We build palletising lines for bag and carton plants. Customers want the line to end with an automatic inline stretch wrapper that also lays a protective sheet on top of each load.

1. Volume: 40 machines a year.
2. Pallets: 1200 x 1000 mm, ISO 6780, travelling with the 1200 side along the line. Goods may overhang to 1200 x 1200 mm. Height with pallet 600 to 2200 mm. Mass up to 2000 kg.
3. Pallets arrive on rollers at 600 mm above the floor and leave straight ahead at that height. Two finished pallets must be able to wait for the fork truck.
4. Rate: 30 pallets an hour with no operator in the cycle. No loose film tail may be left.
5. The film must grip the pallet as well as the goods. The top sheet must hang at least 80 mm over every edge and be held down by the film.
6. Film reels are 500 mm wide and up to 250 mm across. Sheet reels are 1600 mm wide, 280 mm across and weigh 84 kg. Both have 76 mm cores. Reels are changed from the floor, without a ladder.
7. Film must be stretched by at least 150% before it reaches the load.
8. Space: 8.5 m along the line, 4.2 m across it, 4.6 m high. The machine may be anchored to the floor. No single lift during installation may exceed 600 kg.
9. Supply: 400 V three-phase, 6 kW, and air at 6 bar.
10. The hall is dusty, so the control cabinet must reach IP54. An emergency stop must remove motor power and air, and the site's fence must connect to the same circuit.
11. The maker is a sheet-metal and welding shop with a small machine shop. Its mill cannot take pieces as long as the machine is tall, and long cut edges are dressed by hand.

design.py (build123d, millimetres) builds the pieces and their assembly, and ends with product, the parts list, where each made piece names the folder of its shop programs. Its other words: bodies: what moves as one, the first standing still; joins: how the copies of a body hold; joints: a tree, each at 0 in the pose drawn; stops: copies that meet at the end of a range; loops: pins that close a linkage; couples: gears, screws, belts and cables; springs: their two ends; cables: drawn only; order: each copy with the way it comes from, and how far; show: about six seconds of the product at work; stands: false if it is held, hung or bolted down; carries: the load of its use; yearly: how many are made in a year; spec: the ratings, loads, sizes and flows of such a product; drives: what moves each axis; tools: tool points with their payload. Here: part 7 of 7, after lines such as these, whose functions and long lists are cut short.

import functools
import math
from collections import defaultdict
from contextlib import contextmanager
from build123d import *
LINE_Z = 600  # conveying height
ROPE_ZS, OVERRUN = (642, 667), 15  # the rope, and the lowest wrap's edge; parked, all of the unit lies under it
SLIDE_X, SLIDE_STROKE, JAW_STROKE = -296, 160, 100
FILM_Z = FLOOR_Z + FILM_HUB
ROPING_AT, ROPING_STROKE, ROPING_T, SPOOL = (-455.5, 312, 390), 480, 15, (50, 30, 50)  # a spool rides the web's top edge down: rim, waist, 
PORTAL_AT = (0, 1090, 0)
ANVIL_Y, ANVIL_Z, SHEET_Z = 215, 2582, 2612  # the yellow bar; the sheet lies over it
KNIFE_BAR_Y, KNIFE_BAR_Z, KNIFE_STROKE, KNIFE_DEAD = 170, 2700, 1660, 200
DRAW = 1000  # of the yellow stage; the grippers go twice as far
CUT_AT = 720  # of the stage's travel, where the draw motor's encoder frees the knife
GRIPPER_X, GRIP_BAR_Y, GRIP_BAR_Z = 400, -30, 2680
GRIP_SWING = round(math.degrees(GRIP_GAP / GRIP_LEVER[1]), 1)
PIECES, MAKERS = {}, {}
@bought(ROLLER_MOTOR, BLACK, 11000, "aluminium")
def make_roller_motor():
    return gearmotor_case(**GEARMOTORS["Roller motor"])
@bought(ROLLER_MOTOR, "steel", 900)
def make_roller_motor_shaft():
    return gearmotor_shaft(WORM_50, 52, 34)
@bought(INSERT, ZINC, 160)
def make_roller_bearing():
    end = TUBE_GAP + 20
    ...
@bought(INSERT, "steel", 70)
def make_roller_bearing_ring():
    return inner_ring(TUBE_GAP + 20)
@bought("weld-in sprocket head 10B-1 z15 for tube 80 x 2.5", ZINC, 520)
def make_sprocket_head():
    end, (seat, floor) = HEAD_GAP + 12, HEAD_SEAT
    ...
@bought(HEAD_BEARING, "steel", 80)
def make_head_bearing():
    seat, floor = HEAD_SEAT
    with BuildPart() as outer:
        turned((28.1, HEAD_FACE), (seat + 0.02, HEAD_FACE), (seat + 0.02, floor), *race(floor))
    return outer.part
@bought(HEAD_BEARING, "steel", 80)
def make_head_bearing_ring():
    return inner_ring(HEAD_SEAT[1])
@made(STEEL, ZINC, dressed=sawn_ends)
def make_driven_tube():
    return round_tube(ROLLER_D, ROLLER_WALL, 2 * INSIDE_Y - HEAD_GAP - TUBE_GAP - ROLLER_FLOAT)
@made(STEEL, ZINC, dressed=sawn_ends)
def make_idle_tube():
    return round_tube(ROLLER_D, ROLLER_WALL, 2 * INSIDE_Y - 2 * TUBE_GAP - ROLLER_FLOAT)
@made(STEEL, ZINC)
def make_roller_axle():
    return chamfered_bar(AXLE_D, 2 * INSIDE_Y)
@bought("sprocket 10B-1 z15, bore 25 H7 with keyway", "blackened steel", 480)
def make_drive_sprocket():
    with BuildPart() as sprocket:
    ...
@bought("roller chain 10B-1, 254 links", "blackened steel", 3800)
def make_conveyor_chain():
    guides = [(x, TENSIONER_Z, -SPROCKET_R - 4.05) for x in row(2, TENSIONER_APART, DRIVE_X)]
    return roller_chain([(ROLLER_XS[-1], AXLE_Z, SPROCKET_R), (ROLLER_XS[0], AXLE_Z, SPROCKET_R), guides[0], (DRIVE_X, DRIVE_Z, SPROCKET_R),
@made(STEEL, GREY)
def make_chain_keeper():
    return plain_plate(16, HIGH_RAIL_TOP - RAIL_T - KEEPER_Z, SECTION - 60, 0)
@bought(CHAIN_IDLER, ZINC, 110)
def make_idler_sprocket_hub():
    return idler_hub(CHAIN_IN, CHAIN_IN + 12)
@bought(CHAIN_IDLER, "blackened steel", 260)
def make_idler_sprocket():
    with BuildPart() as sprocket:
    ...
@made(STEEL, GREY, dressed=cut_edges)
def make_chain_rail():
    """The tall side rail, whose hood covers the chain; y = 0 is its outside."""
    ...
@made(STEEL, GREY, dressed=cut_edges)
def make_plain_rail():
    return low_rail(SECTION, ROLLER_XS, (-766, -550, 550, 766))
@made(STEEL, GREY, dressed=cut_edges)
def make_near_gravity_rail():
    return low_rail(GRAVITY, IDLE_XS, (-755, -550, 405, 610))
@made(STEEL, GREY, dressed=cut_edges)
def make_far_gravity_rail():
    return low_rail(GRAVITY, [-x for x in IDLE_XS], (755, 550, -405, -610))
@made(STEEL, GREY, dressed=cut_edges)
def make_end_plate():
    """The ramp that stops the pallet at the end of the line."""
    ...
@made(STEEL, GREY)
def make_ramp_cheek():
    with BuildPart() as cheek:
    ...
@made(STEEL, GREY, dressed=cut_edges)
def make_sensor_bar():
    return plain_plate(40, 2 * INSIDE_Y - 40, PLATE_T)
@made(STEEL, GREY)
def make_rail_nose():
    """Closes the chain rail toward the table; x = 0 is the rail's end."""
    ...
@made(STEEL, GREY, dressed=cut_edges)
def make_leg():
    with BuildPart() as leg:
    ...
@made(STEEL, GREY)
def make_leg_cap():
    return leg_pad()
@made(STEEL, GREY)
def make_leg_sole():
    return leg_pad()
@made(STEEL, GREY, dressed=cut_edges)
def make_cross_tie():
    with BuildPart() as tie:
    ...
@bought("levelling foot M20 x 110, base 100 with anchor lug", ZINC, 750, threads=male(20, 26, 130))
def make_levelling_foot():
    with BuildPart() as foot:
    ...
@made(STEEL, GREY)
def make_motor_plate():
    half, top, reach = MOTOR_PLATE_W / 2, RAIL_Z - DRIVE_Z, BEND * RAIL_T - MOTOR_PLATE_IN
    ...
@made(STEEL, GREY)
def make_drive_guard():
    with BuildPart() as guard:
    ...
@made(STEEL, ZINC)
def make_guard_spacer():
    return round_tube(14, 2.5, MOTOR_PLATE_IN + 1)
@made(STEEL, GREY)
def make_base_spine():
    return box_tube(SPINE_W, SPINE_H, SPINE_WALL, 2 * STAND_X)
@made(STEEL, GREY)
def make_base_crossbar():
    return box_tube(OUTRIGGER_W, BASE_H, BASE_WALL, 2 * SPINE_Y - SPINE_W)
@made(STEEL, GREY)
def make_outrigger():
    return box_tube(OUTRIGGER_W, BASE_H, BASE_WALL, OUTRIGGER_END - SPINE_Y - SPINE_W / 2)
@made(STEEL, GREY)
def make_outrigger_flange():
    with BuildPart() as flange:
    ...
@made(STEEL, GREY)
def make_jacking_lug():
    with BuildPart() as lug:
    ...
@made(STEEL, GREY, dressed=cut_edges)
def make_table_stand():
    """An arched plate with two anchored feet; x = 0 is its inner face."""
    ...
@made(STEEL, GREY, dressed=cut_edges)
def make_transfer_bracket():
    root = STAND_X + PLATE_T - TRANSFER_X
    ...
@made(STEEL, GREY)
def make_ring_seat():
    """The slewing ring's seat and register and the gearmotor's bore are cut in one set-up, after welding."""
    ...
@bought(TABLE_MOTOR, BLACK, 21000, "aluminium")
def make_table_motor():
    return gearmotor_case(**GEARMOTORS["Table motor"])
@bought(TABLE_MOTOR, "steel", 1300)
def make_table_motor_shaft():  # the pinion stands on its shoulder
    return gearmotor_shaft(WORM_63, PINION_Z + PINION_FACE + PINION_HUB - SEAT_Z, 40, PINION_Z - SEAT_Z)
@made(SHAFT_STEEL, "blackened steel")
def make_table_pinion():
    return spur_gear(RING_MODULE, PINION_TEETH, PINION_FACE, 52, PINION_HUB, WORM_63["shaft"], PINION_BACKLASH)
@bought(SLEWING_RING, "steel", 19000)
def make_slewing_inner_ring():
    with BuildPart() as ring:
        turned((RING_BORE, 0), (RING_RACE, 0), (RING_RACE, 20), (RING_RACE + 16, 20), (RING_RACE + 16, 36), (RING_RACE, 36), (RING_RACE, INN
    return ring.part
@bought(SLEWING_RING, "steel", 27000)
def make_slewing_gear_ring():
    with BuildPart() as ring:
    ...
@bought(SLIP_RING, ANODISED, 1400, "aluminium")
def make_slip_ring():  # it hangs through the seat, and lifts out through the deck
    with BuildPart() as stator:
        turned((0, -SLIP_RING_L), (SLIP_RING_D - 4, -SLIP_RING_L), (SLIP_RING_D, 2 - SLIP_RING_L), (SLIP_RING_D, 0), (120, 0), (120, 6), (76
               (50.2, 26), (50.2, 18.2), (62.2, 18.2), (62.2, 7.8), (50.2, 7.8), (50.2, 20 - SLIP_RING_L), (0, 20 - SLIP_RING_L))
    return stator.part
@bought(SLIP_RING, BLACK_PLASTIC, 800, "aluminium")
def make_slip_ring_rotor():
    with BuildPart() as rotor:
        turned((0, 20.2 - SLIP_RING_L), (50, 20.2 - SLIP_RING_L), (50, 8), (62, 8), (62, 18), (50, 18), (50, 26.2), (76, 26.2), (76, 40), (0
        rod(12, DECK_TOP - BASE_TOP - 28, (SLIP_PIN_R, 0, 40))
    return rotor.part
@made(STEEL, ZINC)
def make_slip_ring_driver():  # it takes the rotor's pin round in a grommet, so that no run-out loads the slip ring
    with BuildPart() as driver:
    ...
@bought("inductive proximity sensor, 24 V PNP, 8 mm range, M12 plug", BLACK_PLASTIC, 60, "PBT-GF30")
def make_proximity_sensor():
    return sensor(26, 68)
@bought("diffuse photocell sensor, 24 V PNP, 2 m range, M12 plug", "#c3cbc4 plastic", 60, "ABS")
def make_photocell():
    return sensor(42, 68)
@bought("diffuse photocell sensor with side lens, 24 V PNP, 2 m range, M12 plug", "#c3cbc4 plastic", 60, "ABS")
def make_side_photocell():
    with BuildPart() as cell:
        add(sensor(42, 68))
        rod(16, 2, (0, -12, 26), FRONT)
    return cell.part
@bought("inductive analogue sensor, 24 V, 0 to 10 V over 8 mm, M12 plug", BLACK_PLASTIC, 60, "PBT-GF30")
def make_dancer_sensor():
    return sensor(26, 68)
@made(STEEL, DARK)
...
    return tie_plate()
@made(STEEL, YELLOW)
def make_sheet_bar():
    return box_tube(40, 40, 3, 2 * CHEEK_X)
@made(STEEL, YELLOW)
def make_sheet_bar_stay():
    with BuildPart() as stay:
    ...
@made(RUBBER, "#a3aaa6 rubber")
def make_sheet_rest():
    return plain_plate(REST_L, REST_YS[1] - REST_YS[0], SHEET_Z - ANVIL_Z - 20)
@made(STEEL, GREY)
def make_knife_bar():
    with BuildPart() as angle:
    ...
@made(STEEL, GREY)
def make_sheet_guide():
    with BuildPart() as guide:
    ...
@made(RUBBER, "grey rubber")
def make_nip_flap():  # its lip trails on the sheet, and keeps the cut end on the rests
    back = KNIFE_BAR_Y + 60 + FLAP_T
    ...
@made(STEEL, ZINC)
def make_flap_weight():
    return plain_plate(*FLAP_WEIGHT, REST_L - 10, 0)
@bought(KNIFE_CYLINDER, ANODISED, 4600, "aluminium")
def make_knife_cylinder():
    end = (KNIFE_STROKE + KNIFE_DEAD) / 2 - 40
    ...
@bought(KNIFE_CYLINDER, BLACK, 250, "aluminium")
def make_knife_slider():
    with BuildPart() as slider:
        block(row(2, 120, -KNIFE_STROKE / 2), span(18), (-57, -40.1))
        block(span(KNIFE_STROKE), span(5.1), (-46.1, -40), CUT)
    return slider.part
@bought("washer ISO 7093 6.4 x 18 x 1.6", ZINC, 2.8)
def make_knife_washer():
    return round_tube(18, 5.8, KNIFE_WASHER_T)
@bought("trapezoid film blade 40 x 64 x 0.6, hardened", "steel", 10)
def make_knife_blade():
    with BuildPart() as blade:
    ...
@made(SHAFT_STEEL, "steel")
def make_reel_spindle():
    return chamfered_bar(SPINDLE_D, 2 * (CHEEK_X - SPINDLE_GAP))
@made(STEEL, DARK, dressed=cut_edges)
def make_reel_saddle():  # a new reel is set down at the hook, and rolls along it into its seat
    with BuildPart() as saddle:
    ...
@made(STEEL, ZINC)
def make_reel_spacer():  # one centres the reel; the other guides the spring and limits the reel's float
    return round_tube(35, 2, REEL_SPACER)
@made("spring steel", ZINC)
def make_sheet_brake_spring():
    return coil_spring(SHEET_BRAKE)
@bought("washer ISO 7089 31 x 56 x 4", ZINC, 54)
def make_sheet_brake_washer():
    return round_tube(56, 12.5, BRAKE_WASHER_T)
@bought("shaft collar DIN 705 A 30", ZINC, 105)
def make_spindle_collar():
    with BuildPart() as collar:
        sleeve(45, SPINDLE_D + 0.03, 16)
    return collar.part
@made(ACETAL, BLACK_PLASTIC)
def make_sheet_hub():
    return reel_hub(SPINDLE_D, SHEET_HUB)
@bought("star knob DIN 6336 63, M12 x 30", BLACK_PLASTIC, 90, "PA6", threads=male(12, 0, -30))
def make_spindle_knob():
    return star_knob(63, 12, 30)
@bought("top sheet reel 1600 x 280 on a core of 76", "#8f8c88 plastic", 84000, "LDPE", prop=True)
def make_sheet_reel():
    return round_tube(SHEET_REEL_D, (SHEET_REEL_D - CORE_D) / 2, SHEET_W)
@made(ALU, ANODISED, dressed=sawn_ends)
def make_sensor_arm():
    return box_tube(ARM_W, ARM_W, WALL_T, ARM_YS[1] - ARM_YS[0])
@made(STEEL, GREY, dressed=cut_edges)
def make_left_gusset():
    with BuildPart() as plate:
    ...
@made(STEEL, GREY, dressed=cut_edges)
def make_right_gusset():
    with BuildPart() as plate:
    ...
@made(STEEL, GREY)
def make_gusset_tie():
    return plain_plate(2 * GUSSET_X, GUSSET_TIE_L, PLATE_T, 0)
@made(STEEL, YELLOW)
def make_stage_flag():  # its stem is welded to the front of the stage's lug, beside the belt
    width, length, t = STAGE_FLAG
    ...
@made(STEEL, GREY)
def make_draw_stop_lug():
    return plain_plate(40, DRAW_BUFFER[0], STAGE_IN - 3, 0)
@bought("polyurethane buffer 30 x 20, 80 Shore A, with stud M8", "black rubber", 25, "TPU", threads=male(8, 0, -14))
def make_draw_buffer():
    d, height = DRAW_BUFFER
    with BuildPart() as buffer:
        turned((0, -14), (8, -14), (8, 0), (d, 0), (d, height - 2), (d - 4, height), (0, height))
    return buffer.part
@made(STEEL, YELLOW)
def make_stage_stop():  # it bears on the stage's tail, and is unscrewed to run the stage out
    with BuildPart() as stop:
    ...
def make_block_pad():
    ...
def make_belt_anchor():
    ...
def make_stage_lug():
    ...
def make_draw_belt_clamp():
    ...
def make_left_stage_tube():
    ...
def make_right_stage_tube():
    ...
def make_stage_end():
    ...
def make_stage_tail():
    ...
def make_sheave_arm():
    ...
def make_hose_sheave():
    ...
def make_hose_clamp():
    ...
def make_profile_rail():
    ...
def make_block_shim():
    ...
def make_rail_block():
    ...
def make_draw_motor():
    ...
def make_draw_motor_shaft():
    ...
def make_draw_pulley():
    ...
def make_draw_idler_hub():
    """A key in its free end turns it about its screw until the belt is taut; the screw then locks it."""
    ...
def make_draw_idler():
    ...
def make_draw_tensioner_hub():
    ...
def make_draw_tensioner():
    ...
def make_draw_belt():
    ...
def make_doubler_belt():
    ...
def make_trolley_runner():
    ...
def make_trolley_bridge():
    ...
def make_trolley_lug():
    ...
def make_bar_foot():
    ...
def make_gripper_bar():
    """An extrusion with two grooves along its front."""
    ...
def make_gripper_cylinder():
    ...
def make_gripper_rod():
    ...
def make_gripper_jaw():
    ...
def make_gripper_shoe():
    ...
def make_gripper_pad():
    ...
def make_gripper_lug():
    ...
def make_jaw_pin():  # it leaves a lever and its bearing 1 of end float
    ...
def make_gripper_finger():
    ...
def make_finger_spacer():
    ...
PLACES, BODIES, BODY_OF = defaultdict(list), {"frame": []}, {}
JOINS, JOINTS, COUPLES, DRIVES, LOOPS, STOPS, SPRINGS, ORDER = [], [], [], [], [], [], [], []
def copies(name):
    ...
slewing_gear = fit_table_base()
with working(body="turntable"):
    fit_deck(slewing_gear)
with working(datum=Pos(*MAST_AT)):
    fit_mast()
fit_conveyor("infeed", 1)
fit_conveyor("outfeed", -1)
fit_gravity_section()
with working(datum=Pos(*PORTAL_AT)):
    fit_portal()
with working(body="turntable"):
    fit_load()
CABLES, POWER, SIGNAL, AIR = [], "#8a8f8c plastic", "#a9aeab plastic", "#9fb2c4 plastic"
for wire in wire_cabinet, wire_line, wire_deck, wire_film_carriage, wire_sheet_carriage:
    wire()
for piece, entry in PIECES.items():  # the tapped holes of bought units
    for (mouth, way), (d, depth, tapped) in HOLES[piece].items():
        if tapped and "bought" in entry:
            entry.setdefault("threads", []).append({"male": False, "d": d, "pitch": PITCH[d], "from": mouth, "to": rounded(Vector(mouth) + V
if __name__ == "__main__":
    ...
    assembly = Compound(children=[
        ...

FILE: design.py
        *[place * make_block_pad() for place in PLACES["Block pad"]],  # Block pad
        *[place * make_belt_anchor() for place in PLACES["Belt anchor"]],  # Belt anchor
        *[place * make_stage_lug() for place in PLACES["Stage lug"]],  # Stage lug
        *[place * make_draw_belt_clamp() for place in PLACES["Draw belt clamp"]],  # Draw belt clamp
        *[place * make_left_stage_tube() for place in PLACES["Left stage tube"]],  # Left stage tube
        *[place * make_right_stage_tube() for place in PLACES["Right stage tube"]],  # Right stage tube
        *[place * make_stage_end() for place in PLACES["Stage end"]],  # Stage end
        *[place * make_stage_tail() for place in PLACES["Stage tail"]],  # Stage tail
        *[place * make_sheave_arm() for place in PLACES["Sheave arm"]],  # Sheave arm
        *[place * make_hose_sheave() for place in PLACES["Hose sheave"]],  # Hose sheave
        *[place * make_hose_clamp() for place in PLACES["Hose clamp"]],  # Hose clamp
        *[place * make_profile_rail() for place in PLACES["Profile rail"]],  # Profile rail
        *[place * make_block_shim() for place in PLACES["Block shim"]],  # Block shim
        *[place * make_rail_block() for place in PLACES["Rail block"]],  # Rail block
        *[place * make_draw_motor() for place in PLACES["Draw motor"]],  # Draw motor
        *[place * make_draw_motor_shaft() for place in PLACES["Draw motor shaft"]],  # Draw motor shaft
        *[place * make_draw_pulley() for place in PLACES["Draw pulley"]],  # Draw pulley
        *[place * make_draw_idler_hub() for place in PLACES["Draw idler hub"]],  # Draw idler hub
        *[place * make_draw_idler() for place in PLACES["Draw idler"]],  # Draw idler
        *[place * make_draw_tensioner_hub() for place in PLACES["Draw tensioner hub"]],  # Draw tensioner hub
        *[place * make_draw_tensioner() for place in PLACES["Draw tensioner"]],  # Draw tensioner
        *[place * make_draw_belt() for place in PLACES["Draw belt"]],  # Draw belt
        *[place * make_doubler_belt() for place in PLACES["Doubler belt"]],  # Doubler belt
        *[place * make_trolley_runner() for place in PLACES["Trolley runner"]],  # Trolley runner
        *[place * make_trolley_bridge() for place in PLACES["Trolley bridge"]],  # Trolley bridge

        *[place * make_trolley_lug() for place in PLACES["Trolley lug"]],  # Trolley lug
        *[place * make_bar_foot() for place in PLACES["Bar foot"]],  # Bar foot
        *[place * make_gripper_bar() for place in PLACES["Gripper bar"]],  # Gripper bar
        *[place * make_gripper_cylinder() for place in PLACES["Gripper cylinder"]],  # Gripper cylinder
        *[place * make_gripper_rod() for place in PLACES["Gripper rod"]],  # Gripper rod
        *[place * make_gripper_jaw() for place in PLACES["Gripper jaw"]],  # Gripper jaw
        *[place * make_gripper_shoe() for place in PLACES["Gripper shoe"]],  # Gripper shoe
        *[place * make_gripper_pad() for place in PLACES["Gripper pad"]],  # Gripper pad
        *[place * make_gripper_lug() for place in PLACES["Gripper lug"]],  # Gripper lug
        *[place * make_jaw_pin() for place in PLACES["Jaw pin"]],  # Jaw pin
        *[place * make_gripper_finger() for place in PLACES["Gripper finger"]],  # Gripper finger
        *[place * make_finger_spacer() for place in PLACES["Finger spacer"]],  # Finger spacer
        *copies("Cap screw M8x40"),  # Cap screw M8x40
        *copies("Set screw M6x8"),  # Set screw M6x8
        *copies("Cap screw M10x55"),  # Cap screw M10x55
        *copies("Cap screw M6x16"),  # Cap screw M6x16
        *copies("Button screw M4x10"),  # Button screw M4x10
        *copies("Button screw M5x10"),  # Button screw M5x10
        *copies("Button screw M10x25"),  # Button screw M10x25
        *copies("Cap screw M12x45"),  # Cap screw M12x45
        *copies("Button screw M5x16"),  # Button screw M5x16
        *copies("Cap screw M8x20"),  # Cap screw M8x20
        *copies("Button screw M6x10"),  # Button screw M6x10
        *copies("Cap screw M5x75"),  # Cap screw M5x75
        *copies("Cap screw M6x80"),  # Cap screw M6x80
        *copies("Cap screw M6x40"),  # Cap screw M6x40
        *copies("Cap screw M4x35"),  # Cap screw M4x35
        *copies("Button screw M6x20"),  # Button screw M6x20
        *copies("Button screw M8x20"),  # Button screw M8x20
        *copies("Cap screw M8x45"),  # Cap screw M8x45
        *copies("Nut M8"),  # Nut M8
        *copies("Cap screw M6x20"),  # Cap screw M6x20
        *copies("Cap screw M8x8"),  # Cap screw M8x8
        *copies("Button screw M5x25"),  # Button screw M5x25
        *copies("Cap screw M5x45"),  # Cap screw M5x45
        *copies("Cap screw M3x8"),  # Cap screw M3x8
        *copies("Button screw M4x8"),  # Button screw M4x8
        *copies("Cap screw M10x35"),  # Cap screw M10x35
        *copies("Button screw M4x12"),  # Button screw M4x12
        *copies("Cap screw M8x16"),  # Cap screw M8x16
        *copies("Nut M6"),  # Nut M6
        *copies("Cap screw M4x16"),  # Cap screw M4x16
        *copies("Nut M4"),  # Nut M4
        *copies("Cap screw M4x12"),  # Cap screw M4x12
        *copies("Nut M20"),  # Nut M20
        *copies("Cap screw M12x35"),  # Cap screw M12x35
        *copies("Nut M12"),  # Nut M12
        *copies("Cap screw M8x75"),  # Cap screw M8x75
        *copies("Cap screw M6x55"),  # Cap screw M6x55
        *copies("Cap screw M8x60"),  # Cap screw M8x60
        *copies("Cap screw M5x30"),  # Cap screw M5x30
        *copies("Cap screw M5x70"),  # Cap screw M5x70
        *copies("Cap screw M8x25"),  # Cap screw M8x25
        *copies("Set screw M10x60"),  # Set screw M10x60
        *copies("Nut M10"),  # Nut M10
        *copies("Button screw M10x30"),  # Button screw M10x30
    ])

RATED_LOAD = 2000  # kg on the table
SHEET_DOWN = -780
FILM_LOW, FILM_HIGH = ROPE_ZS[0] - FILM_Z, 900  # the film's edge just over the deck, and past the load's top

product = {
    "name": "Inline turntable stretch wrapper with top sheet dispenser",
    "yearly": 40,

    "pieces": PIECES,
    "bodies": BODIES,
    "joins": JOINS,
    "joints": JOINTS,
    "stops": STOPS,
    "loops": LOOPS,
    "couples": COUPLES,
    "springs": SPRINGS,
    "drives": DRIVES,
    "tools": [{"on": "Deck plate-1", "at": [0, 0, LINE_Z], "payload_kg": RATED_LOAD},
              {"on": "Gripper bar-1", "at": [0, PORTAL_AT[1] + GRIP_BAR_Y, SHEET_Z], "payload_kg": 2}],
    "carries": [{"on": [f"Bay tube-{k}" for k in range(1, 7)] + [f"Driven tube-{k}" for k in range(2, 6)], "newtons": 9.81 * RATED_LOAD}],
    # Rails
    #   400 V 3~ 20 A   mains 5G4 -> main switch 25 A -> breaker C20 -> two contactors 25 A in series -> bus 4G2.5 of eight inverters, 3.1 A each
    #   24 V 10 A       power supply behind the breaker -> fuse block -> PLC and sensors 4 A, safety relay 2 A, touch panel and fan 2 A
    #   24 V switched   fuse 6 A -> fourth pole of both contactors -> dump valve, all valve coils, heater relay
    #   air 6 bar       air unit with dump valve -> rotary union -> deck valves; -> energy chains -> roping valve, sheet carriage valves
    # Motors, each on its own inverter, by a screened 4G1.5 (16 A) with an M23 plug; brake and encoder pairs lie in the same cable
    #   infeed, outfeed 1.6 A: under the frames      turntable 2.6 A, brake, encoder, braking resistor: under the frames
    #   deck rollers 1.6 A: through the slip ring    film lift 1.1 A, brake, encoder: inside the mast
    #   pre-stretch 1.6 A: energy chain, film box    sheet lift 1.9 A, brake, encoder, braking resistor: portal duct
    #   sheet draw 0.8 A, encoder: energy chain, sheet box
    # Inputs of the PLC
    #   table slow-down and home: slip ring
    #   film lift limits: through the mast's face    push buttons, selectors: panel looms    state of the safety relay: its signal contact
    #   load height, dancer, ends of the roping slide: board in the film box    draw home, lift limits: board in the sheet box
    #   both ends of swing jaw, fixed jaw, cutter, counter plate, knife and grippers: inputs of the valve islands; each move waits for them
    # Outputs of the PLC
    #   deck valves: fieldbus through the slip ring    knife and gripper valves: fieldbus, sheet box    roping valve: film box
    #   heater relay, which switches the sealing head's 5 A through the slip ring    release of the gate's lock: film box
    # The emergency stop, door switch, gate switch and crush bumper open the safety relay, which drops both contactors:
    # the brakes close by their springs, the heater goes cold, and the dump valve vents all air drives.
    # The fence and light curtains round the line belong to the site; they are wired into the same relay.
    # Reels are changed with the carriages standing on their lower buffers.
    # Earth: mast and door each have a stud and a wire to the terminals; every other frame is bonded by the earth core of its motor.
    "cables": CABLES,
    "order": ORDER,
    "show": [{"move": {"film clamp": 90, "cutter arm": 90, "counter plate": -SLIDE_STROKE, "film lift": FILM_LOW}, "seconds": 0.5},
             {"move": {"turntable": -360, "pre-stretch": -1080, "film reel": -280, "dancer": 10}, "seconds": 0.9, "steady": True},
             {"move": {"turntable": -720, "pre-stretch": -2160, "film reel": -560, "film lift": FILM_HIGH, "film clamp": 0, "jaw lift": -JAW_STROKE}, "seconds": 0.9, "steady": True},
             {"move": {"sheet lift": SHEET_DOWN, "left gripper": GRIP_SWING, "right gripper": GRIP_SWING}, "seconds": 0.6},
             {"move": {"sheet draw": CUT_AT, "sheet reel": 590}, "seconds": 0.6},
             {"move": {"sheet cut": KNIFE_STROKE}, "seconds": 0.3},
             {"move": {"sheet draw": DRAW, "sheet cut": 0}, "seconds": 0.3},
             {"move": {"sheet draw": 0, "sheet lift": 0, "left gripper": 0, "right gripper": 0}, "seconds": 0.7},
             {"move": {"turntable": -1080, "pre-stretch": -3240, "film reel": -840, "film lift": FILM_LOW, "counter plate": 0}, "seconds": 0.9, "steady": True},
             {"move": {"turntable": -1350, "pre-stretch": -4050, "film reel": -1050, "roping": ROPING_STROKE}, "seconds": 0.7, "steady": True},
             {"move": {"turntable": -1440 - OVERRUN, "pre-stretch": -4365, "film reel": -1130, "jaw lift": 0}, "seconds": 0.5},
             {"move": {"film clamp": 90, "cutter arm": 0}, "seconds": 0.5},
             {"move": {"turntable": -1440, "cutter arm": 90, "counter plate": -SLIDE_STROKE}, "seconds": 0.5},
             {"move": {"deck rollers": 1440, "infeed": -1440, "outfeed": -1440}, "seconds": 0.8}],
    "stands": True,  # table, mast, portal and conveyors must be bolted to the floor by the site's M16 anchors
    "spec": {"volts": 400, "watts": 6000, "grams": 2300000},
}
